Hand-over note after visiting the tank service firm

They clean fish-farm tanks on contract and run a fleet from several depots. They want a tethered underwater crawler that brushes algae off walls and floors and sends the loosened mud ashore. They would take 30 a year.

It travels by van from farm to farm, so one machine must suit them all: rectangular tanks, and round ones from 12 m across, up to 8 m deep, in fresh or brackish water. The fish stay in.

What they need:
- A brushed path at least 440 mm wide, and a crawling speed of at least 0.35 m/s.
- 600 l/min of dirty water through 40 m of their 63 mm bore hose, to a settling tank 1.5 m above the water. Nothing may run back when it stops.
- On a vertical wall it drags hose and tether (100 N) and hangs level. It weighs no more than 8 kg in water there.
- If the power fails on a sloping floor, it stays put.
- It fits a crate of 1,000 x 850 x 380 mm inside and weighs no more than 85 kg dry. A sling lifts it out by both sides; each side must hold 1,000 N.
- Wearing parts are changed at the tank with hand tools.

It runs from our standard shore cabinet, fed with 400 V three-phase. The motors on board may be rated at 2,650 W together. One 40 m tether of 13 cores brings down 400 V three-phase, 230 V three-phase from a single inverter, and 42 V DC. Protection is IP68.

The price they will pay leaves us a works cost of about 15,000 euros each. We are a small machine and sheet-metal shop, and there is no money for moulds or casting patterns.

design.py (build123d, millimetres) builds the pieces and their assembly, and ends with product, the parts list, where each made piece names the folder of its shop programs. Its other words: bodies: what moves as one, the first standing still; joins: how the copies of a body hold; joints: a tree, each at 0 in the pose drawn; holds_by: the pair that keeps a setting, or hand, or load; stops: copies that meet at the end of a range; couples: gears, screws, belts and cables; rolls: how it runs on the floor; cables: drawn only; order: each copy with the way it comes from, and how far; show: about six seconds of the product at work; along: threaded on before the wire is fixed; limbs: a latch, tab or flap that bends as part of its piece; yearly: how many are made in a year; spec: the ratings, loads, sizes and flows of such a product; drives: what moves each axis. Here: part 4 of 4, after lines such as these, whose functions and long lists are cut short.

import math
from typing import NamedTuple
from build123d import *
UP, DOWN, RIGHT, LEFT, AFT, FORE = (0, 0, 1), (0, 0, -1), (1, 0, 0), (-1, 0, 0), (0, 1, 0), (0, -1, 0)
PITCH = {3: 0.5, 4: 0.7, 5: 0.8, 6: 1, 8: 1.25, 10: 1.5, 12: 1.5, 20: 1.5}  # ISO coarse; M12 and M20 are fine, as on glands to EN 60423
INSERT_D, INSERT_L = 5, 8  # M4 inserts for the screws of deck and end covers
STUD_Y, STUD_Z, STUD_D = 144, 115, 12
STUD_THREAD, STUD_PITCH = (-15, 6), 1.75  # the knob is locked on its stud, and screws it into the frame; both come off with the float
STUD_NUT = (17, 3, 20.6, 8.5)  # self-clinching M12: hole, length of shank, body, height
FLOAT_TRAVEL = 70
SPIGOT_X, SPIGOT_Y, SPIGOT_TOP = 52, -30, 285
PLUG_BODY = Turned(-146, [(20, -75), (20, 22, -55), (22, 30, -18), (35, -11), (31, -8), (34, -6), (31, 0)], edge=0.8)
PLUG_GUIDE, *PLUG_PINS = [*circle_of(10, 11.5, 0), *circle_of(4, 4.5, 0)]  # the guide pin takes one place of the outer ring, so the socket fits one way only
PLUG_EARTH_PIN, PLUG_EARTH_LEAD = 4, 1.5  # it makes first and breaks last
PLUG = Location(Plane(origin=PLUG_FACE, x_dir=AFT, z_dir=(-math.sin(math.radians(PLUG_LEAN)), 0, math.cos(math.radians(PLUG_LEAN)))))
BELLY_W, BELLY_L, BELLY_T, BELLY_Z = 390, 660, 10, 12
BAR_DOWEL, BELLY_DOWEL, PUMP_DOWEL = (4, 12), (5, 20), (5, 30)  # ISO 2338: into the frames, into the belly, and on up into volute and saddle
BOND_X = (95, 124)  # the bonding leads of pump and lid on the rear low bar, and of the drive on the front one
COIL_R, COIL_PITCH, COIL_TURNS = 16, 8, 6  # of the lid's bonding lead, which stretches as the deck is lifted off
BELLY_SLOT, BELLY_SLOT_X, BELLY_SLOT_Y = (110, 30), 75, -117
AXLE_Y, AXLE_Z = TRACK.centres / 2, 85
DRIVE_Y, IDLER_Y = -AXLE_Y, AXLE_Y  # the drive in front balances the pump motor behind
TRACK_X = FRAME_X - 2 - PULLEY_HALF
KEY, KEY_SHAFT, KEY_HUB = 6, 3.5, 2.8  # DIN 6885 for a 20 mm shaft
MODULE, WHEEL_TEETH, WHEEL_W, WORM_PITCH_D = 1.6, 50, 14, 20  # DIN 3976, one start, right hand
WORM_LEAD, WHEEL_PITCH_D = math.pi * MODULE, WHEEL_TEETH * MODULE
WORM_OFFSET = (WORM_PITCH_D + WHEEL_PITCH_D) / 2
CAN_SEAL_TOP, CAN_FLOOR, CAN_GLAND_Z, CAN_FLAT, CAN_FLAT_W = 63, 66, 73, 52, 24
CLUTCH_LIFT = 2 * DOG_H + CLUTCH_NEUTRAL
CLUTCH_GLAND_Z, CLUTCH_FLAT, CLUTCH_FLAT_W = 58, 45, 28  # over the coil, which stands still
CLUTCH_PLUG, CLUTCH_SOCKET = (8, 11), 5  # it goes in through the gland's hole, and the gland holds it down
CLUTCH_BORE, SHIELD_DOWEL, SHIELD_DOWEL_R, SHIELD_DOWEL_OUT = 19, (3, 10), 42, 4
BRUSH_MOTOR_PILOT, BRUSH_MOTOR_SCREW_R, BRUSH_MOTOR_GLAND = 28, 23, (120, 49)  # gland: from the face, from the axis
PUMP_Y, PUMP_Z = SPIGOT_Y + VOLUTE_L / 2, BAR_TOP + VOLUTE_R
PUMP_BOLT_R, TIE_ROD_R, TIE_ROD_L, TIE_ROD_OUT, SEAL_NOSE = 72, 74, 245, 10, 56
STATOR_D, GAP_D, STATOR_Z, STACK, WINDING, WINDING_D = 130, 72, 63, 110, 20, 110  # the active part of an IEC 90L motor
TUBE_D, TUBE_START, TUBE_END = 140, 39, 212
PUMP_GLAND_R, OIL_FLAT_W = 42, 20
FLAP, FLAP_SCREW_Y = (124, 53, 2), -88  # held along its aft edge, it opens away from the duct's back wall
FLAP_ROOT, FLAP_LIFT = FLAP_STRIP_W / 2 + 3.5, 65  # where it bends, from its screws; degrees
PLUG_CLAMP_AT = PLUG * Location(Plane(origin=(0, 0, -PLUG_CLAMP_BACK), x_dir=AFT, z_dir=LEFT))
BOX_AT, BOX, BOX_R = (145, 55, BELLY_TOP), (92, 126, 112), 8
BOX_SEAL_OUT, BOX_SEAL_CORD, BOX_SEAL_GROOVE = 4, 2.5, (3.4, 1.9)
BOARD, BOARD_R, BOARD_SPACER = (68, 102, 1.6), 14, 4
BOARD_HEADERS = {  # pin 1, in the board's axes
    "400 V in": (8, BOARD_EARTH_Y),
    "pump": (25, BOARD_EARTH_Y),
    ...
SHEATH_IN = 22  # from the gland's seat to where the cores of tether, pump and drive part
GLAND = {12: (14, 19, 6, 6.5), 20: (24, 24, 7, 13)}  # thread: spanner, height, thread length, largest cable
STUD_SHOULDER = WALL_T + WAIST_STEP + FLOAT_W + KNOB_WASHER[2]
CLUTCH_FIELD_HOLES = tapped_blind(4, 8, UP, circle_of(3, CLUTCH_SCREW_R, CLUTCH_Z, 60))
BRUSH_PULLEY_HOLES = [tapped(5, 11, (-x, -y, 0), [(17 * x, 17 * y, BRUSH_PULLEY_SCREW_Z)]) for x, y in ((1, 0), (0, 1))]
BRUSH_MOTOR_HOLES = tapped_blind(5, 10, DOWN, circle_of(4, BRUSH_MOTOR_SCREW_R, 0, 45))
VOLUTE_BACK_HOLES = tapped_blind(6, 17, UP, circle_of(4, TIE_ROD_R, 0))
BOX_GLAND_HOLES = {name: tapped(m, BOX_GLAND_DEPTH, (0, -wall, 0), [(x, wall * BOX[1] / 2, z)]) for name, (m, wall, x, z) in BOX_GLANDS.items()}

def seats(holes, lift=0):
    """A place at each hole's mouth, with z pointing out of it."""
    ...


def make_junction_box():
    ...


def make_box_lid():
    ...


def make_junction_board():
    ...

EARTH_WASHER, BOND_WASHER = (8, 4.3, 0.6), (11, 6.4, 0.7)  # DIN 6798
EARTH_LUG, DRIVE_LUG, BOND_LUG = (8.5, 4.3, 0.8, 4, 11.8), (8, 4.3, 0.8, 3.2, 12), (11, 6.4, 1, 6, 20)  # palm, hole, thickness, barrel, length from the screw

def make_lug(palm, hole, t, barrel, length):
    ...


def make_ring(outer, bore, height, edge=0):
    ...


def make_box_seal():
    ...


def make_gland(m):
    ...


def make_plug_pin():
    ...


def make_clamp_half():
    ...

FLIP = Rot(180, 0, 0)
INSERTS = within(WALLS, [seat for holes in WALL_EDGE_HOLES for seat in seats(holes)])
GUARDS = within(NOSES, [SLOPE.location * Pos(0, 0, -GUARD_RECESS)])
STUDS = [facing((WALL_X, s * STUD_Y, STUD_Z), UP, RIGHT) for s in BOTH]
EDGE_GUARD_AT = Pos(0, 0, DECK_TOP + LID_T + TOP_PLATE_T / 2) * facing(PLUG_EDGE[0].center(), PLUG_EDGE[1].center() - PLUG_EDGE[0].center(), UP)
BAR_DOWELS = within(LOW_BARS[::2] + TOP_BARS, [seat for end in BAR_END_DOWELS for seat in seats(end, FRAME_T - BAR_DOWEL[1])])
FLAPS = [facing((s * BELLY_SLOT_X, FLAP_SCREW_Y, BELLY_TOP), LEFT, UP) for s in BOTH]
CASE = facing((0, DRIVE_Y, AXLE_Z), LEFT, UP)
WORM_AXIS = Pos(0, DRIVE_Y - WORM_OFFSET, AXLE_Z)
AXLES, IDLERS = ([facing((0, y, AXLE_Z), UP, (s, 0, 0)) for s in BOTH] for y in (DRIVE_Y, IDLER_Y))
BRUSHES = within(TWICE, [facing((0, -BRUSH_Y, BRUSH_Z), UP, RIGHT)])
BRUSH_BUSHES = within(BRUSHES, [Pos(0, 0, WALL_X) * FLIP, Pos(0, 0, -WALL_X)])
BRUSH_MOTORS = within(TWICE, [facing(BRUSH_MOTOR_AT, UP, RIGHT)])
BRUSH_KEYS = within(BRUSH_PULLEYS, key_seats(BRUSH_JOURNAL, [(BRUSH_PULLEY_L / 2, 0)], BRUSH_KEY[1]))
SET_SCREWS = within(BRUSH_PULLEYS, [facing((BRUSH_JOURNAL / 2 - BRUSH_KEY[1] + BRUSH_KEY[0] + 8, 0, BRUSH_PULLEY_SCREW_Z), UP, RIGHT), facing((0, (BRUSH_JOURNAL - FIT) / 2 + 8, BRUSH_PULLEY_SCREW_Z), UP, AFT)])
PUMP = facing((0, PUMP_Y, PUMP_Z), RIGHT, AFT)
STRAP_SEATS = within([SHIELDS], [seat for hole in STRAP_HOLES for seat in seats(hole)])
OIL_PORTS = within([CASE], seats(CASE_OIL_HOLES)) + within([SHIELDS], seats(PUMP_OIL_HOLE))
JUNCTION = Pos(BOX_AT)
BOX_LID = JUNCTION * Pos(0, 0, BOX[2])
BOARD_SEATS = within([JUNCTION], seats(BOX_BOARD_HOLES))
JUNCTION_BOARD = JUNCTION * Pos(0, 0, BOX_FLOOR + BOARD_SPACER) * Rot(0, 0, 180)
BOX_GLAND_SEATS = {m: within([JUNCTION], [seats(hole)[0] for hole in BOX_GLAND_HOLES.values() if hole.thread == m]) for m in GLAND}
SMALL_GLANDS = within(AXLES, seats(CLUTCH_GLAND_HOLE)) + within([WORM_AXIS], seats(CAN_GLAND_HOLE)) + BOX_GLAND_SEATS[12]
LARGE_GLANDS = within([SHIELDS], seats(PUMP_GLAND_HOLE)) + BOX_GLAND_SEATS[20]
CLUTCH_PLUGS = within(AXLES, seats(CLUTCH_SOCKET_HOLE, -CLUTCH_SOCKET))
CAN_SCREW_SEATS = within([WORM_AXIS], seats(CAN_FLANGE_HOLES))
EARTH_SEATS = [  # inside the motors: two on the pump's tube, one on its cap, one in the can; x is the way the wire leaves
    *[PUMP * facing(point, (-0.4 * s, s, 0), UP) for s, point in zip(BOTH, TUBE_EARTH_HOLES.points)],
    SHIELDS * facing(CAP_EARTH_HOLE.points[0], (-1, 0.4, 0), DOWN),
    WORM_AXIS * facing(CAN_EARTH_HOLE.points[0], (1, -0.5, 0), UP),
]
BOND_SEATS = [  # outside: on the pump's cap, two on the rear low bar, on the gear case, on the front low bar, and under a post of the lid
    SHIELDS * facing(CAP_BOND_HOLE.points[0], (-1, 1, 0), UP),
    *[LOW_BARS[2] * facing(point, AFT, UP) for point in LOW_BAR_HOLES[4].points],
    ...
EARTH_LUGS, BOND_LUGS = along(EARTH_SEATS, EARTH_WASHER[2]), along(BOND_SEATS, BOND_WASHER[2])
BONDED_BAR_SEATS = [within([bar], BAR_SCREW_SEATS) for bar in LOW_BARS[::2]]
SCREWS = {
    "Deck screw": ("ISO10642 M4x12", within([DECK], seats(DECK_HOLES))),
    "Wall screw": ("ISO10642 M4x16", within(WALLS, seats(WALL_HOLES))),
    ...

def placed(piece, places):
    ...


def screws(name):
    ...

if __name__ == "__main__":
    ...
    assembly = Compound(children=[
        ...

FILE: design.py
        *placed(make_plug_pin(), [PLUG * Pos(x, y, PLUG_EARTH_LEAD * (k == PLUG_EARTH_PIN)) for k, (x, y, _) in enumerate(PLUG_PINS, 1)]),  # Plug pin
        *placed(make_clamp_half(), [PLUG_CLAMP_AT, PLUG_CLAMP_AT * FLIP]),  # Clamp half
        JUNCTION * make_junction_box(),  # Junction box-1
        *placed(make_ring(6, 3.2, BOARD_SPACER), BOARD_SEATS),  # Board spacer
        JUNCTION_BOARD * make_junction_board(),  # Junction board-1
        BOX_LID * Pos(0, 0, BOX_SEAL_CORD / 2 - BOX_SEAL_GROOVE[1]) * make_box_seal(),  # Box seal-1
        BOX_LID * make_box_lid(),  # Box lid-1
        *placed(make_gland(12), SMALL_GLANDS),  # Small gland
        *placed(make_gland(20), LARGE_GLANDS),  # Large gland
        *placed(make_ring(*EARTH_WASHER), EARTH_SEATS + STRAP_SEATS),  # Earth washer
        *placed(make_lug(*EARTH_LUG), EARTH_LUGS[:3]),  # Earth lug
        EARTH_LUGS[3] * make_lug(*DRIVE_LUG),  # Drive earth lug-1
        *placed(make_ring(*BOND_WASHER), BOND_SEATS + BONDED_BAR_SEATS[0] + BONDED_BAR_SEATS[1] + CAN_SCREW_SEATS),  # Bond washer
        *placed(make_lug(*BOND_LUG), BOND_LUGS),  # Bond lug
        *screws("Deck screw"),  # Deck screw
        *screws("Wall screw"),  # Wall screw
        *screws("Cover screw"),  # Cover screw
        *screws("Cover top screw"),  # Cover top screw
        *screws("Nose screw"),  # Nose screw
        *screws("Guard screw"),  # Guard screw
        *screws("Strip screw"),  # Strip screw
        *screws("Lid screw"),  # Lid screw
        *screws("Lid post screw"),  # Lid post screw
        *screws("Rail screw"),  # Rail screw
        *screws("Bar screw"),  # Bar screw
        *screws("Anode screw"),  # Anode screw
        *screws("Belly screw"),  # Belly screw
        *screws("Pump foot screw"),  # Pump foot screw
        *screws("Drive foot screw"),  # Drive foot screw
        *screws("Hanger screw"),  # Hanger screw
        *screws("Duct foot screw"),  # Duct foot screw
        *screws("Box foot screw"),  # Box foot screw
        *screws("Flap screw"),  # Flap screw
        *screws("Skirt screw"),  # Skirt screw
        *screws("End skirt screw"),  # End skirt screw
        *screws("Slide rail screw"),  # Slide rail screw
        *screws("Block screw"),  # Block screw
        *screws("Pulley screw"),  # Pulley screw
        *screws("Tension block screw"),  # Tension block screw
        *screws("Tension screw"),  # Tension screw
        *screws("Clutch screw"),  # Clutch screw
        *screws("Brake screw"),  # Brake screw
        *screws("Axle housing screw"),  # Axle housing screw
        *screws("Can screw"),  # Can screw
        *screws("Can lid screw"),  # Can lid screw
        *screws("Roller screw"),  # Roller screw
        *screws("Set screw"),  # Set screw
        *screws("Brush motor screw"),  # Brush motor screw
        *screws("Mount screw"),  # Mount screw
        *screws("Plate screw"),  # Plate screw
        *screws("Suction cover screw"),  # Suction cover screw
        *screws("Spigot screw"),  # Spigot screw
        *screws("Duct lid screw"),  # Duct lid screw
        *screws("Plug bracket screw"),  # Plug bracket screw
        *screws("Clamp screw"),  # Clamp screw
        *screws("Box lid screw"),  # Box lid screw
        *screws("Board screw"),  # Board screw
        *screws("Earth screw"),  # Earth screw
        *screws("Bond screw"),  # Bond screw
        *screws("Strap screw"),  # Strap screw
    ])


def made(material, finish, **more):
    return {"material": material, "finish": finish, **more}


def bought(name, material, finish, grams, **more):
    return {"bought": name, "material": material, "finish": finish, "grams": grams, **more}


def standard(name, finish="stainless steel"):
    return {"bought": name, "finish": finish}


def thread(male, d, start, end, pitch=None):
    return {"male": male, "d": d, "pitch": pitch or PITCH[d], "from": list(start), "to": list(end)}


def threads(*groups):
    return [thread(False, holes.thread, point, Vector(point) + Vector(holes.along) * holes.thread_depth) for holes in groups for point in holes.points]


def copies(name, *numbers):
    return [f"{name}-{k}" for k in numbers]


def each(name, count=None, part=1, parts=1):
    """All copies of a piece, or one of several equal shares of them."""
    share = (count or len(SCREWS[name][1])) // parts
    return copies(name, *range((part - 1) * share + 1, part * share + 1))


def put(what, way=None, travel=40, **more):
    step = {"put": [what] if isinstance(what, str) else what, **more}
    return {**step, "from": list(way), "travel": travel} if way else step


def group(name, steps, way=None, travel=40, **more):
    return [{"group": name, "steps": steps}, put(f"@{name}", way, travel, **more)]


def hinge(name, at, axis):
    return {"name": name, "type": "hinge", "on": "chassis", "moves": name, "at": list(at.position), "axis": list(axis)}


def bearing(name, k=1):
    return [f"{name} inner-{k}", f"{name} outer-{k}"]


def flaps(angle):
    return {"right flap": angle, "left flap": angle}


def lead(d, finish, *corners, radius=None):
    points = [Vector(point) for point in corners]
    ways = [(b - a).normalized() for a, b in zip(points, points[1:])]
    through = [(points[0], ways[0])]
    for corner, before, after in zip(points[1:], ways, ways[1:]):
        tangent = (radius or 3.1 * d) * math.tan(math.radians(before.get_angle(after)) / 2)
        bend = [(corner - before * tangent, before), (corner + after * tangent, after)]
        through += bend[(bend[0][0] - through[-1][0]).length < 0.5 :]  # bends that touch share their end
    return {"d": d, "finish": finish, "through": [["chassis", list(point), list(way)] for point, way in (*through, (points[-1], ways[-1]))]}


def at_gland(socket, out):
    return (JUNCTION * seats(BOX_GLAND_HOLES[socket], out)[0]).position


def down_to(header, socket):
    """Straight on from a gland of the junction box, and down to a header."""
    pin, gland = (JUNCTION_BOARD * Pos(*BOARD_HEADERS[header], BOARD[2])).position, at_gland(socket, 0)
    return (gland.X, pin.Y, gland.Z), pin


def cable(d, socket, run, *corners, parts=False):
    """From its start round the corners, straight for a run to its gland, and on to its header, or to where its cores part."""
    return lead(d, "black rubber", *corners, at_gland(socket, run), *([at_gland(socket, -SHEATH_IN)] if parts else down_to(socket, socket)))


def cores(d, socket, header, *corners):
    above, pin = down_to(header, socket)
    return lead(d, "grey plastic", at_gland(socket, -SHEATH_IN), *(corners or [above]), pin)


def coil(first):
    """The corners of a square spiral that winds down from its first; rounded to COIL_R, they are a helix."""
    square = [(0, 0), (1, 0), (1, -1), (0, -1)]
    return [first + Vector(2 * COIL_R * square[k % 4][0], 2 * COIL_R * square[k % 4][1], -COIL_PITCH * k / 4) for k in range(4 * COIL_TURNS - 1)]


def from_lug(place, lug, length=0):
    return (place * Pos(lug[4] + length, 0, lug[3] / 2)).position


def earth_lead(k, length):
    return from_lug(EARTH_LUGS[k - 1], EARTH_LUG if k < 4 else DRIVE_LUG, length)


def bond_lead(k, length):
    return from_lug(BOND_LUGS[k - 1], BOND_LUG, length)


def clutch_plug(k):
    return (CLUTCH_PLUGS[k - 1] * Pos(0, 0, CLUTCH_PLUG[1])).position


def brush_gland(k):
    return (BRUSH_MOTORS[k - 1] * Pos(0, -BRUSH_MOTOR_GLAND[1], -BRUSH_MOTOR_GLAND[0])).position


BLACK, STAINLESS, ANODISED = "#151515 plastic", "stainless steel 316", "black anodised aluminium"
ALUMINIUM, ACETAL = "aluminium 6061-T6", "acetal (POM)"
MADE = {
    "Belly": made("PVC", "dark grey plastic"),
    "Low bar": made(ALUMINIUM, ANODISED),
    "Top bar": made(ALUMINIUM, ANODISED),
    "Right frame": made("aluminium 5052-H32", ANODISED),
    "Left frame": made("aluminium 5052-H32", ANODISED),
    "Skirt": made("rubber EPDM", "black rubber"),
    "Skirt strip": made(STAINLESS, "stainless steel"),
    "End skirt": made("rubber EPDM", "black rubber"),
    "End strip": made(STAINLESS, "stainless steel"),
    "Side wall": made("HDPE", BLACK),
    "End cover": made("PP", BLACK),
    "Port baffle": made("PP", BLACK),
    "Nose": made("HDPE", BLACK),
    "Guard": made(STAINLESS, "stainless steel"),
    "Deck": made("PP", BLACK),
    "Lid post": made(STAINLESS, "stainless steel"),
    "Lid": made("foam", "#ebe8dc paint"),  # lid, float, blocks and cores are rigid closed-cell PVC foam, and the paint is a sprayed skin
    "Top plate": made("aluminium 5052-H32", "anodised aluminium"),
    "Rail foot": made(STAINLESS, "stainless steel"),
    "Post": made(STAINLESS, "stainless steel"),
    "Rail side": made(STAINLESS, "stainless steel"),
    "Rail corner": made(STAINLESS, "stainless steel"),
    "Rail end": made(STAINLESS, "stainless steel"),
    "Float stud": made(STAINLESS, "stainless steel", threads=[thread(True, STUD_D, *[(0, 0, z) for z in STUD_THREAD], STUD_PITCH), thread(True, 8, (0, 0, STUD_SHOULDER + 2.65), (0, 0, STUD_SHOULDER + 11))]),
    "Float": made("foam", "#0aa2e0 paint"),
    "Float liner": made("PVC", "#0aa2e0 paint"),
    "Buoyancy block": made("foam", "grey plastic"),
    "Track core": made("foam", "grey plastic"),
    "Front block": made("foam", "grey plastic"),
    "Wall core": made("foam", "grey plastic"),
    "Gear case": made(ALUMINIUM, ANODISED),
    "Worm": made("case-hardening steel 16MnCr5", "steel"),
    "Motor can": made(ALUMINIUM, ANODISED),
    "Can lid": made(ACETAL, BLACK),
    "Cross shaft": made("steel C45", "steel"),
    "Clutch shield": made(ALUMINIUM, "aluminium"),
    "Axle housing": made(ALUMINIUM, ANODISED),
    "Output shaft": made(STAINLESS, "stainless steel"),
    "Pulley half": made(ACETAL, "grey plastic"),
    "Idler axle": made(STAINLESS, "stainless steel"),
    "Tension block": made(STAINLESS, "stainless steel"),
    "Slide rail": made("HDPE", "white plastic"),
    "Brush shaft": made(STAINLESS, "stainless steel"),
    "Bearing plate": made(STAINLESS, "stainless steel"),
    "Motor spacer": made(ALUMINIUM, ANODISED),
    "Motor bracket": made(STAINLESS, "stainless steel"),
    "Volute": made(ACETAL, BLACK, threads=threads(VOLUTE_BACK_HOLES)),
    "Suction cover": made(STAINLESS, "stainless steel"),
    "Spigot": made(ACETAL, "#12749e plastic"),
    "Seal housing": made(ALUMINIUM, ANODISED),
    "Bearing housing": made(ALUMINIUM, ANODISED),
    "Motor tube": made(ALUMINIUM, ANODISED),
    "Pump cap": made(ALUMINIUM, ANODISED),
    "Bond strap": made(STAINLESS, "stainless steel"),
    "Pump shaft": made("stainless steel 420", "stainless steel"),  # magnetic: it carries the rotor's flux
    "Impeller": made(STAINLESS, "stainless steel"),
    "Saddle": made("HDPE", BLACK),
    "Duct": made("HDPE", BLACK),
    "Duct lid": made("PP", BLACK),
    "Duct gasket": made("foam", "black rubber"),  # soft EPDM sponge
    "Duct seal": made("foam", "black rubber"),
    "Flap": made("rubber EPDM", "black rubber"),
    "Flap strip": made(STAINLESS, "stainless steel"),
    "Flap plate": made(STAINLESS, "stainless steel"),
    "Plug bracket": made(STAINLESS, "stainless steel"),
    "Junction box": made(ACETAL, BLACK),
    "Box lid": made(ACETAL, BLACK),
    "Junction board": made("FR4", "green"),
    "Belly hanger": made("HDPE", BLACK),
}

DRIVE_MOTOR = "built-in induction motor 90 x 36, keyed bore 10, 230 V 3-phase 0.25 kW 1.3 A, 2800 rpm, 0.85 N m, thermal switch"
PUMP_MOTOR = "built-in induction motor 130 x 110, two pin holes in the yoke, 400 V 3-phase 2.2 kW 4.8 A, 2900 rpm, thermal switch"
BRUSH_MOTOR = "sealed planetary gear motor 60 x 160, 42 V DC 100 W 2.4 A, 240 rpm, 3 N m, keyed shaft 12, IP68, with thermal cut-out"
ARMATURE = "armature and splined hub for tooth clutch-brake 66, bore 20, stroke 1 mm, with the springs that apply the brake, 150 N"
NEEDLES = "drawn cup needle bearing HK1412, 14 x 20 x 12"
SEAL = "double cartridge mechanical seal 20 x 40 x 38, silicon carbide faces, FKM"
TETHER_PLUG = "wet-mate plug, 13 pins and a guide pin, 600 V 10 A, moulded on its lead"
STRIP_BRUSH = "strip brush 176 x 42, green polypropylene bristles"
PENNY_WASHER = "penny washer M6, 25 x 1.5, A4"
BOUGHT = {
    **{name: standard(size) for name, (size, _) in SCREWS.items()},
    "Clinch nut": standard("CLINCH M6"),
    "Rail washer": standard("ISO7089 M6"),
    "Impeller washer": bought("heavy washer DIN 7349 M10, 25 x 4, A4", STAINLESS, "stainless steel", 12.5),
    "Plate washer": standard("ISO7089 M6"),
    "Stud nut": bought("self-clinching nut M12, 20.6 x 8.5, for a 17 mm hole in sheet from 3.2, stainless", STAINLESS, "stainless steel", 17, threads=[thread(False, STUD_D, (0, 0, -STUD_NUT[1]), (0, 0, STUD_NUT[3]), STUD_PITCH)]),
    "Wall insert": standard(f"INSERT M4x{INSERT_L}"),
    **{f"{name} dowel": standard(f"ISO2338 {d}x{length}") for name, (d, length) in (("Bar", BAR_DOWEL), ("Belly", BELLY_DOWEL), ("Pump", PUMP_DOWEL), ("Shield", SHIELD_DOWEL))},
    "Stator pin": bought("slotted spring pin ISO 8752 4 x 40, heavy duty", "spring steel", "steel", 2.4),
    "Tie rod": standard(f"ROD M6x{TIE_ROD_L}"),
    "Tie rod nut": standard("ISO7040 M6"),
    "Jam nut": standard("ISO4032 M6"),
    "Impeller nut": standard("ISO7040 M10"),
    **{f"{name} bearing {ring}": standard(f"BEARING {number}", "steel") for name, number in (("Upper worm", 6202), ("Axle", 6004), ("Pump", 6204)) for ring in ("inner", "outer")},
    "Lower worm bearing inner": bought(NEEDLES, "bearing steel 100Cr6 needles in a steel cage", "steel", 4.73),
    "Lower worm bearing outer": bought(NEEDLES, "case-hardened sheet steel", "steel", 5.78),
    **{f"{name} O-ring": standard(f"ORING {size}", "black rubber") for name, size in (("Can", "61x2"), ("Can lid", "87x2"), ("Axle", "85x3"), ("Spigot", "59x2"), ("Seal", "37x2"), ("Pump", "125x3"))},
    "Box seal": bought("O-ring 110 x 2.5, NBR", "rubber NBR", "black rubber", 2),
    "Lid washer": bought(PENNY_WASHER, STAINLESS, "stainless steel", 5.5),
    "Block washer": bought(PENNY_WASHER, STAINLESS, "stainless steel", 5.5),
    "Block sleeve": bought("spacer sleeve 6.4 x 12 x 45, A4", STAINLESS, "stainless steel", 29),
    "Knob washer": bought("plastic washer M12, 13 x 24 x 2.5, black nylon", "PA6", "black plastic", 0.9),
    "Edge guard": bought("edge guard, U profile 6.5 x 4.5 for 1.5 mm sheet, 44 long", "rubber EPDM", "black rubber", 1.1),
    "Earth washer": bought("serrated lock washer DIN 6798 A M4, A4", STAINLESS, "stainless steel", 0.14),
    "Earth lug": bought("crimp ring terminal M4, bare, 1.5-2.5 mm2", "copper, tinned", "tin", 0.74),
    "Drive earth lug": bought("crimp ring terminal M4, bare, 0.5-1 mm2", "copper, tinned", "tin", 0.6),
    "Bond washer": bought("serrated lock washer DIN 6798 A M6, A4", STAINLESS, "stainless steel", 0.36),
    "Bond lug": bought("sealed ring terminal M6, 4 mm2, closed barrel with adhesive sleeve", "copper, tinned", "tin", 2.4),
    "Oil plug": bought("screw plug DIN908 M12x1.5, A4, hexagon socket 6", STAINLESS, "stainless steel", 13.4, threads=[thread(True, 12, (0, 0, -2.25), (0, 0, -12))]),
    "Oil plug seal": bought("bonded seal M12, 12.7 x 18 x 1.5, stainless with a nitrile lip", STAINLESS, "stainless steel", 1.1),
    "Anode": bought("zinc disc anode 50 x 12", "zinc", "zinc", 165),
    "Strip brush back": bought(STRIP_BRUSH, "PP", BLACK, 10),
    "Strip bristles": bought(STRIP_BRUSH, "PP bristles", "#0b6b50 plastic", 9),
    "Ball knob": bought("ball knob with brass insert DIN 319 E32, M8, black", "bakelite", "black plastic", 28, threads=[thread(False, 8, (0, 0, 0), (0, 0, 12))]),
    "Worm circlip": bought("shaft circlip DIN 471 15 x 1", "spring steel", "blackened steel", 0.67, flexible=True),
    "Pulley circlip": bought("shaft circlip DIN 471 20 x 1.2, stainless", "stainless spring steel 301", "stainless steel", 1.3, flexible=True),
    "Housing circlip": bought("bore circlip DIN 472 42 x 1.75", "spring steel", "blackened steel", 5.4, flexible=True),
    "Rotor circlip": bought("shaft circlip DIN 471 10 x 1", "spring steel", "blackened steel", 0.35, flexible=True),
    "Drive stator": bought(DRIVE_MOTOR, "laminated silicon steel", "steel", 1150),
    "Drive winding": bought(DRIVE_MOTOR, "copper", "copper", 170),
    "Drive rotor": bought(DRIVE_MOTOR, "laminated silicon steel with an aluminium cage", "steel", 410),
    "Worm wheel": bought("throated worm wheel DIN 3976, module 1.6, 50 teeth, for a one-start right-hand worm of 20, bore 22 with keyway", "phosphor bronze", "bronze", 630),
    "Rotor key": bought("parallel key DIN6885 A 3 x 3 x 25", "steel C45", "steel", 1.7),
    "Short key": bought("parallel key DIN6885 A 6 x 6 x 20", "steel C45", "steel", 5.3),
    "Long key": bought("parallel key DIN6885 A 6 x 6 x 50, A4", STAINLESS, "stainless steel", 14),
    "Impeller key": bought("parallel key DIN6885 A 5 x 5 x 20, A4", STAINLESS, "stainless steel", 3.7),
    "Brush key": bought("parallel key DIN6885 A 4 x 4 x 20, A4", STAINLESS, "stainless steel", 2.4),
    "Clutch field": bought("field coil for electromagnetic tooth clutch-brake 66, runs in oil, 42 V DC 0.6 A, 2-pin socket in its rim", "steel and copper", "steel", 600, threads=threads(CLUTCH_FIELD_HOLES)),
    "Clutch plug": bought("keyed 2-pin plug 8 x 11, 60 V 2 A, oil-proof, moulded on its lead", "PA6", "black plastic", 1),
    "Clutch rotor": bought("rotor for tooth clutch-brake 66, bore 19, 40 N m", "steel", "steel", 420),
    "Clutch armature": bought(ARMATURE, "steel", "steel", 150),
    "Clutch hub": bought(ARMATURE, "steel", "steel", 150),
    "Brake ring": bought("brake ring for tooth clutch-brake 66, 40 N m", "steel", "steel", 74),
    "Worm seal": bought("rotary shaft seal 15 x 26 x 7, type A, FKM", "rubber FKM", "black rubber", 5.3),
    "Lip seal": bought("rotary shaft seal 20 x 35 x 7, type A, FKM, stainless spring", "rubber FKM", "black rubber", 10),
    "Water seal": bought("rotary shaft seal 20 x 40 x 7, pressure type to 5 bar, FKM, stainless spring", "rubber FKM", "black rubber", 13),
    "Axle bush": bought("flanged plain bush 20 x 23 x 7, flange 30, acetal", ACETAL, "dark grey plastic", 1.8),
    "Idler bush": bought("flanged plain bush 18 x 20 x 17, flange 26, acetal", ACETAL, "dark grey plastic", 1.7),
    "Brush bush": bought("flanged plain bush 12 x 14 x 9, flange 20, acetal", ACETAL, "dark grey plastic", 0.8),
    "Thrust ring": bought("spacer ring 12.1 x 18 x 4, A4", STAINLESS, "stainless steel", 4.4),
    "Track belt": bought("timing belt T10, 50 wide, 1500 long, 150 teeth, with 4 mm grip backing, closed by a finger joint with stainless pins", "rubber", "black rubber", 690, flexible=True),
    "Roller": bought("roller brush 94 x 246, bore 14.2, nylon bristles on a PP core", "PP and nylon bristles", "#0b6b50 plastic", 330),
    "Brush belt": bought("timing belt T5, 10 wide, endless, 365 long, 73 teeth, aramid cords", "TPU", "green", 8, flexible=True),

    "Brush pulley": bought("timing pulley T5, 30 teeth, 10 mm belt, bore 12, keyway, anodised", "aluminium 6061", ANODISED, 80, threads=threads(*BRUSH_PULLEY_HOLES)),
    "Brush motor": bought(BRUSH_MOTOR, STAINLESS, "black paint", 1740, threads=threads(BRUSH_MOTOR_HOLES)),
    "Brush motor shaft": bought(BRUSH_MOTOR, STAINLESS, "stainless steel", 60),
    "Pump stator": bought(PUMP_MOTOR, "laminated silicon steel", "steel", 6550),
    "Pump winding": bought(PUMP_MOTOR, "copper", "copper", 600),
    "Pump rotor": bought(PUMP_MOTOR, "laminated silicon steel with an aluminium cage", "steel", 2500),
    "Seal cartridge": bought(SEAL, STAINLESS, "stainless steel", 160),
    "Seal sleeve": bought(SEAL, STAINLESS, "stainless steel", 70),
    "Plug": bought(TETHER_PLUG, "rubber CR", "black rubber", 110),
    "Plug pin": bought(TETHER_PLUG, "brass", "gold", 1.3),
    "Clamp half": bought("pipe clamp DIN 3015-1, group 3, for 20 mm, polypropylene", "PP", BLACK, 12),
    "Board spacer": bought("spacer sleeve 3.2 x 6 x 4, nylon", "PA6", "white plastic", 0.1),
    **{name: bought(f"cable gland M{m} x 1.5, cable to {GLAND[m][3]} mm, stainless, with O-ring, IP68", STAINLESS, "stainless steel", grams, threads=[thread(True, m, (0, 0, 0), (0, 0, -GLAND[m][2]))]) for name, m, grams in (("Small gland", 12, 15), ("Large gland", 20, 42))},
}

SIDES = {"right": 1, "left": 2}
ENDS = {"front": 1, "rear": 2}
OUT = {1: RIGHT, 2: LEFT}
IN = {1: LEFT, 2: RIGHT}
AWAY = {1: FORE, 2: AFT}
BACK = {1: AFT, 2: FORE}


def pulley(n):
    return each("Pulley half", 8, n, 4) + each("Pulley screw", None, n, 4)


def brush_pulley(n):
    return [f"Brush key-{n}", f"Brush pulley-{n}", *each("Set screw", None, n, 4)]


BODIES = {
    "chassis": ["Belly-1"],
    "worm": ["Worm-1", "Upper worm bearing inner-1", "Worm circlip-1", "Drive rotor-1", "Rotor key-1", "Rotor circlip-1"],
    "cross shaft": ["Cross shaft-1", "Worm wheel-1", *each("Short key", 3), *copies("Axle bearing inner", 1, 4), *each("Clutch rotor", 2)],
    **{f"{side} track": [*(f"{name}-{k}" for name in ("Output shaft", "Clutch hub", "Long key", "Pulley circlip")), f"Short key-{3 + k}", *copies("Axle bearing inner", 3 * k - 1, 3 * k), *pulley(k)] for side, k in SIDES.items()},
    **{f"{side} clutch": [f"Clutch armature-{k}"] for side, k in SIDES.items()},
    **{f"{side} idler": [*pulley(2 + k), *each("Idler bush", 4, k, 2)] for side, k in SIDES.items()},
    **{f"{end} brush": [f"Brush shaft-{k}", f"Thrust ring-{k}", *each("Roller", 4, k, 2), *each("Roller screw", None, k, 2), *brush_pulley(k)] for end, k in ENDS.items()},
    **{f"{end} brush motor": [f"Brush motor shaft-{k}", *brush_pulley(2 + k)] for end, k in ENDS.items()},
    "impeller": ["Pump shaft-1", "Pump rotor-1", *each("Pump bearing inner", 2), "Seal sleeve-1", "Impeller-1", "Impeller key-1", "Impeller washer-1", "Impeller nut-1"],
    "float": ["Float-1", *each("Float liner", 2)],
}

DOWELLED_BARS = [*copies("Low bar", 1, 3), *each("Top bar", 2)]
PRESSED = [
    *[(part, frame) for k, frame in ((1, "Right frame-1"), (2, "Left frame-1")) for part in (*each("Clinch nut", 4, k, 2), f"Clinch nut-{4 + k}", f"Axle bush-{k}")],
    *[(dowel, bar) for k, bar in enumerate(DOWELLED_BARS, 1) for dowel in each("Bar dowel", 8, k, 4)],
    *[(dowel, seat) for name, holders in (("Belly", ("Low bar-1", "Gear case-1")), ("Pump", copies("Low bar", 2, 3))) for k, seat in enumerate(holders, 1) for dowel in each(f"{name} dowel", 4, k, 2)],
    *[(insert, f"Side wall-{k}") for k in (1, 2) for insert in each("Wall insert", len(INSERTS), k, 2)],
    *[pair for k in range(1, 5) for pair in ((f"Idler bush-{k}", f"Pulley half-{4 + k}"), (f"Brush bush-{k}", f"Bearing plate-{k}"))],
    *[(nut, "Right frame-1") for nut in each("Stud nut", 2)],
    ("Lower worm bearing outer-1", "Gear case-1"),
    ("Upper worm bearing inner-1", "Worm-1"),
    ("Worm seal-1", "Motor can-1"),
    *[pair for k in (1, 2) for pair in (
        (f"Axle bearing inner-{3 * k - 2}", "Cross shaft-1"),
        (f"Shield dowel-{k}", f"Clutch shield-{k}"),
        (f"Clutch rotor-{k}", "Cross shaft-1"),
        (f"Clutch hub-{k}", f"Output shaft-{k}"),
        *[(ring, f"Output shaft-{k}") for ring in copies("Axle bearing inner", 3 * k - 1, 3 * k)],
        *[(f"{name} seal-{k}", f"Axle housing-{k}") for name in ("Lip", "Water")],
    )],
    *[(part, "Pump shaft-1") for part in (*each("Pump bearing inner", 2), "Pump rotor-1")],
    ("Pump stator-1", "Motor tube-1"),
    *[(pin, seat) for pin in each("Stator pin", 2) for seat in ("Motor tube-1", "Pump stator-1")],
]
WELDED = [
    *[(post, f"{name}-{k}") for k in (1, 2) for post in each("Post", 6, k, 2) for name in ("Rail foot", "Rail side")],
    *[(f"Rail corner-{k}", f"Rail {name}-{n}") for k, side, end in ((1, 1, 2), (2, 1, 1), (3, 2, 1), (4, 2, 2)) for name, n in (("side", side), ("end", end))],
    *[(f"Port baffle-{k}", f"End cover-{k}") for k in (1, 2)],  # by hot air
]
GLUED = [("Drive stator-1", "Motor can-1"), ("Duct gasket-1", "Suction cover-1"), ("Duct seal-1", "Belly-1"), ("Edge guard-1", "Top plate-1"), *[
    pair for side, k in SIDES.items() for pair in ((f"Track core-{k}", f"{side.title()} frame-1"), (f"Wall core-{k}", f"{side.title()} frame-1"), (f"Flap plate-{k}", f"Flap-{k}"), (f"Float liner-{k}", "Float-1"))
]]
KEY_LIFT = (0, 0, KEY_SHAFT + 0.2)


def normal(place):
    return Plane(place).z_dir


def far(way, length):
    return [length * c for c in way]


def pulley_steps(n, k):
    inner, outer = each("Pulley half", 8, n, 4)
    return [put(inner), put(outer, OUT[k]), put(each("Pulley screw", None, 2 * n - 1, 8), IN[k]), put(each("Pulley screw", None, 2 * n, 8), OUT[k])]


def earth_steps(k):
    return [put(part, normal(EARTH_SEATS[k - 1]), 90) for part in (f"Earth washer-{k}", f"Earth lug-{k}" if k < 4 else "Drive earth lug-1", f"Earth screw-{k}")]


def bond_steps(k, names=("washer", "lug", "screw")):
    return [put(f"Bond {name}-{k}", normal(BOND_SEATS[k - 1]), 15) for name in names]


def oil_steps(k):
    return [put(f"{name}-{k}", normal(OIL_PORTS[k - 1]), 20) for name in ("Oil plug seal", "Oil plug")]


def clutch_steps(side, k):
    """The rotor is pressed on against the shaft's far end, which lies open until both are on."""
    shield = [put(f"Clutch shield-{k}"), put([f"Shield dowel-{k}", f"Clutch field-{k}"], OUT[k]), put(each("Clutch screw", None, k, 2), IN[k])]
    return [*group(f"{side} clutch coil", shield, OUT[k], 70), put(f"Short key-{k}", path=[KEY_LIFT, far(OUT[k], 40)]), put(f"Clutch rotor-{k}", OUT[k], 60)]


def axle_steps(side, k):
    shaft = [put(f"Output shaft-{k}"), put(bearing("Axle bearing", 3 * k - 1), IN[k], 45), put(bearing("Axle bearing", 3 * k), OUT[k], 110)]
    housing = [
        put(f"Axle housing-{k}"),
        *group(f"{side} output shaft", shaft, IN[k], 250),
        put(f"Housing circlip-{k}", IN[k], 80),
        put(f"Brake ring-{k}", IN[k], 80),
        put(each("Brake screw", None, k, 2), IN[k], 80),
        put(f"Short key-{3 + k}", path=[KEY_LIFT, far(IN[k], 80)]),
        put([f"Clutch hub-{k}", f"Clutch armature-{k}"], IN[k], 80),
        *[put(f"{name} seal-{k}", OUT[k], 100) for name in ("Lip", "Water")],
        put(f"Axle O-ring-{k}", IN[k], 15),
    ]
    return [
        *group(f"{side} axle", housing, OUT[k], 60),
        put(each("Axle housing screw", None, k, 2), OUT[k]),
        put(f"Clutch plug-{k}", UP),
        put(f"Small gland-{k}", UP),
        put(f"Pulley circlip-{k}", OUT[k], 75),
        put(f"Long key-{k}", UP),
        *group(f"{side} drive pulley", pulley_steps(k, k), OUT[k], 75),
    ]


DRIVE_STEPS = [
    put("Gear case-1"),
    put(each("Belly dowel", 4, 2, 2), DOWN),
    put(bearing("Lower worm bearing"), UP, 100),
    *group("wheel shaft", [put("Cross shaft-1"), put("Short key-3", UP), put("Worm wheel-1", RIGHT, 100), *[put(bearing("Axle bearing", 3 * k - 2), OUT[k], 70) for k in (1, 2)]], RIGHT, 130),
    *[step for steps in (clutch_steps, axle_steps) for side, k in SIDES.items() for step in steps(side, k)],
    *group("worm shaft", [put("Worm-1"), put(bearing("Upper worm bearing"), UP, 100), put("Worm circlip-1", UP, 90)], UP, 100, lead=WORM_LEAD, at=list(WORM_AXIS.position)),
    *group("can", [put("Motor can-1"), put("Worm seal-1", DOWN, 15), put("Can O-ring-1", DOWN, 15), put("Small gland-3", RIGHT), *earth_steps(4), put(["Drive stator-1", *each("Drive winding", 2)], UP, 80)], UP, 90),
    put(copies("Bond washer", *range(15, 19)), UP, 100),
    put(each("Can screw"), UP, 110),
    put("Rotor key-1", path=[far(FORE, 2), far(UP, 60)]),
    put("Drive rotor-1", UP, 70),
    put("Rotor circlip-1", UP, 30),
    *group("can lid", [put("Can lid-1"), put("Can lid O-ring-1", DOWN, 15)], UP),
    put(each("Can lid screw"), UP),
    *oil_steps(2),
    *oil_steps(1),
]
PUMP_STEPS = [
    put("Bearing housing-1"),
    put("Pump O-ring-1", FORE, 25),
    put("Pump O-ring-2", AFT, 25),
    *group("pump rotor", [put("Pump shaft-1"), put("Pump rotor-1", FORE, 240), put(bearing("Pump bearing", 1), FORE, 110), put(bearing("Pump bearing", 2), AFT)], AFT, 120),
    *group("shaft seal", [put(["Seal cartridge-1", "Seal sleeve-1"]), put("Seal O-ring-1", FORE, 15), put("Seal O-ring-2", AFT, 15)], FORE, 100),
    *group("oil chamber", [put("Seal housing-1"), *oil_steps(3)], FORE, 100),
    *group("pump stator", [put("Motor tube-1"), put(["Pump stator-1", *each("Pump winding", 2)], FORE, 170), put(each("Stator pin", 2), AFT, 60), *earth_steps(1), *earth_steps(2)], AFT, 180),
    *group("pump cap", [put("Pump cap-1"), put("Pump O-ring-3", FORE, 25), put("Large gland-1", AFT), *earth_steps(3), *bond_steps(1)], AFT),
    put("Volute-1", FORE, 70),
    put(each("Tie rod", 4), AFT, TIE_ROD_L),
    put(each("Tie rod nut", 4), AFT),
    *[put(parts, normal(STRAP_SEATS[0]), 20) for parts in (copies("Earth washer", 5, 6, 7), "Bond strap-1", each("Strap screw"))],
    put("Impeller key-1", path=[far(RIGHT, 4), far(FORE, 70)]),
    put("Impeller-1", FORE, 70),
    put("Impeller washer-1", FORE),
    put("Impeller nut-1", FORE),
    put("Suction cover-1", FORE),
    put(each("Suction cover screw"), FORE),
    put("Duct gasket-1", FORE),
    *group("spigot", [put("Spigot-1"), put("Spigot O-ring-1", DOWN, 15)], UP),
    put(each("Spigot screw"), UP, 110),
    put("Plug bracket-1", FORE),
    put(each("Plug bracket screw"), FORE),
    put("Clamp half-2", FORE),
    put(["Plug-1", *each("Plug pin", len(PLUG_PINS))], FORE),
    put("Clamp half-1", FORE),
    put(each("Clamp screw"), FORE),
]
BOX_STEPS = [
    put("Junction box-1"),
    put(each("Board spacer", 4), UP, 110),
    put("Junction board-1", UP, 110),
    put(each("Board screw"), UP, 110),
    *[put(f"{name} gland-{k}", normal(seat)) for name, m, first in (("Large", 20, 2), ("Small", 12, 4)) for k, seat in enumerate(BOX_GLAND_SEATS[m], first)],
]


def idler_steps(side, k):
    return group(f"{side} idler", [*pulley_steps(2 + k, k), put(f"Idler bush-{2 * k - 1}", IN[k]), put(f"Idler bush-{2 * k}", OUT[k])], OUT[k], 90)


def stud_steps(k):
    return group(f"stud {k}", [put(f"Float stud-{k}"), put(f"Ball knob-{k}", RIGHT), put(f"Knob washer-{k}", LEFT, 170)], RIGHT, 170)


def frame_steps(side, k):
    steps = [
        put(f"{side.title()} frame-1"),
        put(each("Clinch nut", 4, k, 2), DOWN),
        put(f"Clinch nut-{4 + k}", OUT[k]),
        put([f"Axle bush-{k}", f"Anode-{k}"], IN[k]),
        put(f"Anode screw-{k}", IN[k]),
        put(f"Tension block-{k}", OUT[k]),
        put(each("Tension block screw", None, k, 2), IN[k]),
        *([put(each("Stud nut", 2), LEFT)] if side == "right" else []),
        put(f"Track core-{k}", IN[k], 70),
        put(f"Wall core-{k}", OUT[k]),
    ]
    return [*group(f"{side} frame", steps, OUT[k], 90), put(copies("Bond washer", *[2 * k + n for n in (5, 6, 9, 10)]), OUT[k])]


def bar_steps(bar, way, dowels=()):
    steps = [put(bar), *([put(list(dowels), DOWN)] if dowels else [])]
    if bar in DOWELLED_BARS:
        ends = each("Bar dowel", 8, DOWELLED_BARS.index(bar) + 1, 4)
        steps += [put(dowel, normal(BAR_DOWELS[int(dowel.split("-")[1]) - 1]), 15) for dowel in ends]
    return group(bar.lower().replace("-", " "), steps, way)


def wall_steps(side, k):
    inserts = [put(f"Wall insert-{n}", normal(seat), 15) for n, seat in enumerate(INSERTS, 1) if f"Wall insert-{n}" in each("Wall insert", len(INSERTS), k, 2)]
    return [*group(f"{side} wall", [put(f"Side wall-{k}"), *inserts], OUT[k], 170), put(each("Wall screw", None, k, 2), OUT[k])]


def bar_screws(bars, k):
    """Bars 1 to 3 are the low ones, 4 and 5 the front and the rear top bar, which is turned end for end."""
    return [screw for bar in bars for screw in each("Bar screw", None, 2 * bar - 2 + (3 - k if bar == 5 else k), 10)]


def brush_pulley_steps(n, k):
    set_screws = [put(f"Set screw-{s}", normal(SET_SCREWS[s - 1]), 15) for s in (2 * n - 1, 2 * n)]
    return [put(f"Brush key-{n}", normal(BRUSH_KEYS[n - 1]), 10), put(f"Brush pulley-{n}", OUT[k]), *set_screws]


def brush_steps(end, k):
    near, distant = each("Roller", 4, k, 2)[::-1]
    plates = [step for n, way in ((2 * k - 1, OUT[k]), (2 * k, IN[k])) for step in group(f"plate {n}", [put(f"Bearing plate-{n}"), put(f"Brush bush-{n}", normal(BRUSH_BUSHES[n - 1]))], way)]
    roller = [put(f"Brush shaft-{k}"), put(distant, IN[k], 270), put(near, OUT[k], 300), put(each("Roller screw", None, k, 2), UP), *brush_pulley_steps(k, k), put(f"Thrust ring-{k}", OUT[k]), *plates]
    motor = [put(f"Motor bracket-{k}"), put([f"Brush motor-{k}", f"Brush motor shaft-{k}"], IN[k], 90), put(each("Brush motor screw", None, k, 2), OUT[k]), *brush_pulley_steps(2 + k, k)]
    return [
        *group(f"{end} roller", roller, AWAY[k], 100),
        put(each("Plate washer", 8, 2 + k, 4), OUT[k]),
        put(each("Plate screw", None, k, 2), OUT[k]),
        *group(f"{end} brush motor", motor, AWAY[k], 100),
        put(f"Motor spacer-{k}", AWAY[k], 60),
        put(f"Brush belt-{k}", in_place="wound"),
        put(each("Plate washer", 8, k, 4), IN[k]),
        put(each("Mount screw", None, k, 2), IN[k], 50),
    ]


def end_steps(end, k):
    steps = [
        put(f"End cover-{k}"),
        put(f"Port baffle-{k}", DOWN, 60),
        put(f"Nose-{k}", AWAY[k]),
        put(each("Nose screw", None, k, 2), BACK[k]),
        put(f"Guard-{k}", normal(GUARDS[k - 1])),
        put(each("Guard screw", None, k, 2), normal(GUARDS[k - 1])),
        *[put(pair, AWAY[k]) for pair in map(list, zip(each("Strip brush back", 6, k, 2), each("Strip bristles", 6, k, 2)))],
        put(each("Strip screw", None, k, 2), AWAY[k]),
    ]
    return [*group(f"{end} end", steps, AWAY[k], 60), put(each("Cover screw", None, k, 2), AWAY[k]), put(each("Cover top screw", None, k, 2), UP)]


RAIL_STEPS = [
    put("Rail side-1"),
    put(each("Post", 6, 1, 2), DOWN),
    put("Rail foot-1", DOWN),
    put(copies("Rail corner", 1, 2), UP),
    put(each("Rail end", 2), UP),
    put(copies("Rail corner", 3, 4), UP),
    put("Rail side-2", UP),
    put(each("Post", 6, 2, 2), DOWN),
    put("Rail foot-2", DOWN),
]
ORDER = [
    put("Belly-1"),
    put(each("Flap", 2), UP),
    put(each("Flap plate", 2) + each("Flap strip", 2), UP),
    put(each("Flap screw"), UP),
    *[put(each(name, count, k, 2), AWAY[k]) for k in (1, 2) for name, count in (("End skirt", 2), ("End strip", 2), ("End skirt screw", None))],
    *bar_steps("Low bar-1", UP, each("Belly dowel", 4, 1, 2)),
    *[step for k in (1, 2) for step in bar_steps(f"Low bar-{1 + k}", UP, each("Pump dowel", 4, k, 2))],
    *bond_steps(2),
    *bond_steps(3),
    put(each("Belly screw"), DOWN),
    put(each("Slide rail", 2), DOWN),
    put(each("Slide rail screw"), UP),
    *group("junction box", BOX_STEPS, UP, 60),
    put(each("Box foot screw"), DOWN),
    put("Saddle-1", UP),
    *group("pump", PUMP_STEPS, UP, 120),
    put(each("Pump foot screw"), DOWN, 50),
    put("Duct-1", path=[(0, -0.7, 5), (0, -1, 1), far(UP, 14), far(FORE, 100)]),
    put(each("Duct foot screw"), DOWN),
    put("Duct seal-1", path=[far(UP, 30), far(FORE, 60)]),
    put("Duct lid-1", path=[far(UP, 20), far(FORE, 60)]),
    put(each("Duct lid screw"), FORE),
    *bond_steps(5),
    *group("drive", DRIVE_STEPS, UP, 250),
    put(each("Drive foot screw"), DOWN),
    *bond_steps(4),
    *group("idler axle", [put("Idler axle-1"), *[put(f"Belly hanger-{k}", OUT[k], 170) for k in (1, 2)]], path=[far(UP, 10), far(AFT, 130)]),
    put(each("Hanger screw"), DOWN),
    *[step for side, k in SIDES.items() for step in idler_steps(side, k)],
    put(each("Track belt", 2), in_place="wound"),  # the tracks are laid round their slack pulleys and pinned; the brush belts are endless, and are laid over theirs
    *frame_steps("right", 1),
    put(bar_screws((1, 2, 3), 1), RIGHT),
    *[step for bar in each("Top bar", 2) for step in bar_steps(bar, LEFT)],
    put(bar_screws((4, 5), 1), RIGHT),
    *frame_steps("left", 2),
    put(bar_screws(range(1, 6), 2), LEFT),
    *[put(f"Jam nut-{k}", OUT[k]) for k in (1, 2)],
    put(each("Tension screw"), AFT, 80),
    *[step for end, k in ENDS.items() for step in brush_steps(end, k)],
    put("Box seal-1", UP),  # once all leads are plugged in
    put("Box lid-1", UP, 80),
    put(each("Box lid screw"), UP, 80),
    *[step for side, k in SIDES.items() for step in wall_steps(side, k)],
    *[step for end, k in ENDS.items() for step in end_steps(end, k)],
    put(["Buoyancy block-1", "Front block-1"], UP, 200),
    put(each("Block sleeve", 4), UP, 190),
    put(each("Block washer", 4), UP, 150),
    put(each("Block screw"), UP, 200),
    *group("deck", [put("Deck-1"), put(each("Lid post", 4), UP), put(each("Lid washer", 8, 2, 2), DOWN), *bond_steps(6, ("washer", "lug")), put(each("Lid post screw"), DOWN)], UP, 120),
    put(each("Deck screw"), UP),
    put("Lid-1", UP, 100),
    *group("top plate", [put("Top plate-1"), put("Edge guard-1", -Plane(EDGE_GUARD_AT).y_dir, 10)], path=[(-14.5, -20, 18), (-3, -2.7, 23.6), (-10, -25, 10), far(UP, 60)]),
    put(each("Lid washer", 8, 1, 2), UP),
    put(each("Lid screw"), UP),
    *group("rail", RAIL_STEPS, UP, 100),
    put(each("Rail washer", 4), UP),
    *[put(each("Rail screw", None, k, 2), path=[far(UP, 30), far(OUT[k], 60)]) for k in (1, 2)],
    *[put(each(name, count), DOWN) for name, count in (("Skirt", 2), ("Skirt strip", 2), ("Skirt screw", None))],
    *group("float", [put("Float-1"), put(each("Float liner", 2), RIGHT)], RIGHT, 60),
    *stud_steps(1),
    *stud_steps(2),
]

# Electrics. The shore cabinet, which is left out, holds the isolating transformer, the 30 mA earth-leakage breaker,
# the pump's contactor and 5 A motor breaker, the fused drive inverter, the 42 V supply with its 10 A fuse, a soft-start
# controller for each brush motor, and the stop button, which drops all three rails and so brakes both tracks. All come
# down the tether, which a cable grip holds to the rail, to the 13-pin plug; its lead runs to the junction board, and each
# lead's cores end in plugs there. The plugs of 400 V, 230 V, brushes and each clutch are of different kinds.
#   400 V 3-phase 4.8 A, from the contactor: pins 1-3, lead "pump" (4 x 1.5 + 2 x 0.5 mm2) to the pump stator.
#   Earth: pin 4, on through both motor leads to screws in the motor tube and the can, which hold the stators. A link takes
#     it from the tube to the pump cap, and the strap from there to bearing housing and seal housing. Bonding leads of 4 mm2
#     run from the cap to the rear low bar, from that bar to the top plate, and from the front low bar to the gear case, so
#     the drive is earthed twice. Serrated washers join both bars to the frames, which carry anodes and rail, and the can
#     to the gear case. The outside joints are painted over with sealant. The guards sit on plastic, away from all wiring.
#   230 V 3-phase 1.3 A (3.5 A peak), from the inverter: pins 5-7, lead "drive" (6 x 0.5 mm2) to the drive stator, an
#     induction motor that needs no sensor.
#   42 V DC 6 A (9.2 A peak): pin 8, to both brush motors, and through a 2 A fuse to the two clutches.
#   Pins 9 and 10: returns of the left and the right clutch coil (0.6 A each; leads of 2 x 0.5 mm2, plugged into the coils),
#     switched ashore to steer.
#   Pins 11 and 12: returns of the front and the rear brush motor (2.4 A each; leads of 2 x 1 mm2). Each has its own
#     controller ashore, which ramps it up, holds it to 4 A, trips after 3 s of stall, and is reset by a button.
#   Pin 13: alarm, from the board's leak probe and the two stators' thermal switches; it drops contactor and inverter.
PUMP_LEAD_Y, PUMP_LEAD_Z = 288, PUMP_Z + PUMP_GLAND_R
CABLES = [
    cable(13, "tether", 44, (PLUG * Pos(0, 0, PLUG_BODY.start)).position, (PLUG * Pos(0, 0, PLUG_BODY.start - 32)).position, parts=True),
    cable(12, "pump", PUMP_LEAD_Y - BOX_AT[1] - BOX[1] / 2, (0, PUMP_Y + STATOR_Z + STACK + WINDING, PUMP_LEAD_Z), (0, PUMP_LEAD_Y, PUMP_LEAD_Z), parts=True),
    cable(6.5, "drive", 37, (32, DRIVE_Y - WORM_OFFSET, AXLE_Z + CAN_GLAND_Z), (93, DRIVE_Y - WORM_OFFSET, AXLE_Z + CAN_GLAND_Z), (93, -240, AXLE_Z + CAN_GLAND_Z), (98, -140, 138), (150, -85, 114), parts=True),
    cable(5, "right clutch", 34, clutch_plug(1), (CLUTCH_GLAND_Z, DRIVE_Y, 168), (76, -210, 168), (88, -140, 138), (134, -76, 102)),
    cable(5, "left clutch", 34, clutch_plug(2), (-CLUTCH_GLAND_Z, DRIVE_Y, 168), (-40, -205, 168), (55, -185, 160), (78, -140, 140), (118, -72, 112)),
    cable(6.5, "front brush", 40, brush_gland(1), (brush_gland(1).X, -240, brush_gland(1).Z), (brush_gland(1).X, -138, 138), (168, -105, 110)),
    cable(6.5, "rear brush", 194, brush_gland(2), (brush_gland(2).X, 285, 150), (-40, 285, 132), (20, 312, 120)),
    *[cores(*bundle) for bundle in ((6, "tether", "400 V in"), (5, "tether", "42 V in"), (6, "pump", "pump"), (3, "pump", "pump heat"), (4, "drive", "drive"))],
    cores(4, "tether", "230 V in", at_gland("tether", -SHEATH_IN - 6), (147, 76, 92), (173, 76, 92)),
    cores(3, "drive", "drive heat", at_gland("drive", -SHEATH_IN - 16), (156, 31, 92), (118, 33, 92)),
    lead(2.4, "green", earth_lead(2, 0), earth_lead(2, 28), (-5, earth_lead(2, 0).Y, PUMP_LEAD_Z), (-5, PUMP_Y + TUBE_END + 2, PUMP_LEAD_Z)),
    lead(2.4, "green", earth_lead(1, 0), earth_lead(1, 28), earth_lead(3, 26), earth_lead(3, 0)),
    lead(1.6, "green", earth_lead(4, 0), earth_lead(4, 26)),
    lead(4, "green", bond_lead(1, 0), bond_lead(1, BOND_X[0] - bond_lead(1, 0).X), bond_lead(2, 30), bond_lead(2, 0)),
    lead(4, "green", bond_lead(4, 0), bond_lead(4, 28), bond_lead(5, 20), bond_lead(5, 0)),
    lead(4, "green", bond_lead(6, 0), *coil(bond_lead(6, 2 * COIL_R)), bond_lead(3, 30), bond_lead(3, 0), radius=COIL_R),
]

product = {
    "name": "Aquaculture tank cleaning crawler",
    "yearly": 30,
    "pieces": {**{name: {"folder": name.lower().replace(" ", "_"), **entry} for name, entry in MADE.items()}, **BOUGHT},
    "bodies": BODIES,
    "joins": [[*pair, how] for how, pairs in (("press", PRESSED), ("weld", WELDED), ("glue", GLUED), ("clamp", [(half, "Plug-1") for half in each("Clamp half", 2)])) for pair in pairs],
    "joints": [
        hinge("cross shaft", CASE, RIGHT),
        hinge("worm", WORM_AXIS, UP),
        *[hinge(f"{side} {name}", places[k - 1] * Pos(0, 0, TRACK_X), RIGHT) for name, places in (("track", AXLES), ("idler", IDLERS)) for side, k in SIDES.items()],
        *[hinge(f"{end} {name}", places[k - 1], RIGHT) for name, places in (("brush", BRUSHES), ("brush motor", BRUSH_MOTORS)) for end, k in ENDS.items()],
        # The coil draws the armature in, to 0; its springs push it out to the brake ring
        *[{"name": f"{side} clutch", "type": "slide", "on": f"{side} track", "moves": f"{side} clutch", "at": list(CASE.position), "axis": list(OUT[k]), "range": [0, CLUTCH_LIFT]} for side, k in SIDES.items()],
        hinge("impeller", PUMP, FORE),  # the vanes rise under the outlet
        # The float is for walls, where it rides uppermost; floors are cleaned with it off
        {"name": "float trim", "type": "slide", "on": "chassis", "moves": "float", "at": list(STUDS[0].position), "axis": list(AFT), "range": [-FLOAT_TRAVEL, 0], "holds_by": ["Knob washer-1", "Float liner-1"]},
    ],
    "stops": [{"joint": "float trim", "at": at, "between": ["Float-1", "Float stud-1"]} for at in (-FLOAT_TRAVEL, 0)],
    "couples": [
        {"follows": "worm", "drive": "cross shaft", "ratio": WHEEL_TEETH, "between": ["Worm-1", "Worm wheel-1"]},
        # Each track follows while its clutch is in; with the coil off, the springs lock it to its brake ring and the other track steers
        *[{"follows": f"{side} track", "drive": "cross shaft", "ratio": 1, "between": [f"Clutch armature-{k}", f"Clutch rotor-{k}"]} for side, k in SIDES.items()],
        *[{"follows": f"{side} idler", "drive": f"{side} track", "between": copies("Pulley half", 4 + 2 * k, 2 * k), "belt": f"Track belt-{k}"} for side, k in SIDES.items()],
        *[{"follows": f"{end} brush motor", "drive": f"{end} brush", "between": copies("Brush pulley", 2 + k, k), "belt": f"Brush belt-{k}"} for end, k in ENDS.items()],
    ],
    "limbs": [
        {"name": f"{side} flap", "of": f"Flap-{k}", "box": [[-FLAP[0] / 2, FLAP_ROOT, 0], [FLAP[0] / 2, FLAP[1], FLAP[2]]], "at": list(FLAPS[k - 1].position + (0, -FLAP_ROOT, FLAP[2] / 2)), "axis": list(LEFT), "range": [0, FLAP_LIFT], "with": [f"Flap plate-{k}"]}
        for side, k in SIDES.items()
    ],
    "rolls": {"along": list(FORE), "wheels": [[f"{side} {name}", f"Pulley half-{2 * k + n}"] for name, n in (("track", 0), ("idler", 4)) for side, k in SIDES.items()], "driven_by": "right track"},
    "drives": [
        {"joint": "cross shaft", "by": ["Drive stator-1", "Drive rotor-1"], "rated": 24, "peak": 50, "speed": 286},
        *[{"joint": f"{end} brush", "by": [f"Brush motor-{k}", f"Brush motor shaft-{k}"], "rated": 3, "peak": 5, "speed": 1440} for end, k in ENDS.items()],
        {"joint": "impeller", "by": ["Pump stator-1", "Pump rotor-1"], "rated": 7.2, "peak": 16, "speed": 17400},
    ],
    "cables": CABLES,
    "order": ORDER,
    "show": [
        {"move": {"float trim": -FLOAT_TRAVEL / 2, "right clutch": CLUTCH_LIFT, "left clutch": CLUTCH_LIFT}, "seconds": 0.8},
        {"move": {"impeller": 1800, "front brush": 720, "rear brush": -720, "right clutch": 0, "left clutch": 0, **flaps(FLAP_LIFT)}, "seconds": 1, "steady": True},
        {"move": {"cross shaft": 360, "impeller": 5400, "front brush": 2880, "rear brush": -2880}, "seconds": 2, "steady": True},
        {"move": {"cross shaft": 0, "impeller": 9000, "front brush": 5040, "rear brush": -5040}, "seconds": 2, "steady": True},
    ],
    "spec": {
        "grams": 75000,
        "size": [903, 741, 336],
        "flows": [{"of": "water", "bar": 0.8, "in": [BELLY_SLOT_X, BELLY_SLOT_Y, BELLY_Z + 2], "out": [SPIGOT_X, SPIGOT_Y, SPIGOT_TOP - 3], "open": flaps(FLAP_LIFT), "shut": flaps(0), "bore": 20}],
        "loads": [{"on": f"Rail side-{k}", "newtons": 1000, "way": list(UP)} for k in (1, 2)],  # hoisting by a sling at the posts, at 2.7 times the dry weight
        "volts": 400,
        "watts": 2650,  # the four motors' ratings together
        "ip": 68,
    },
}
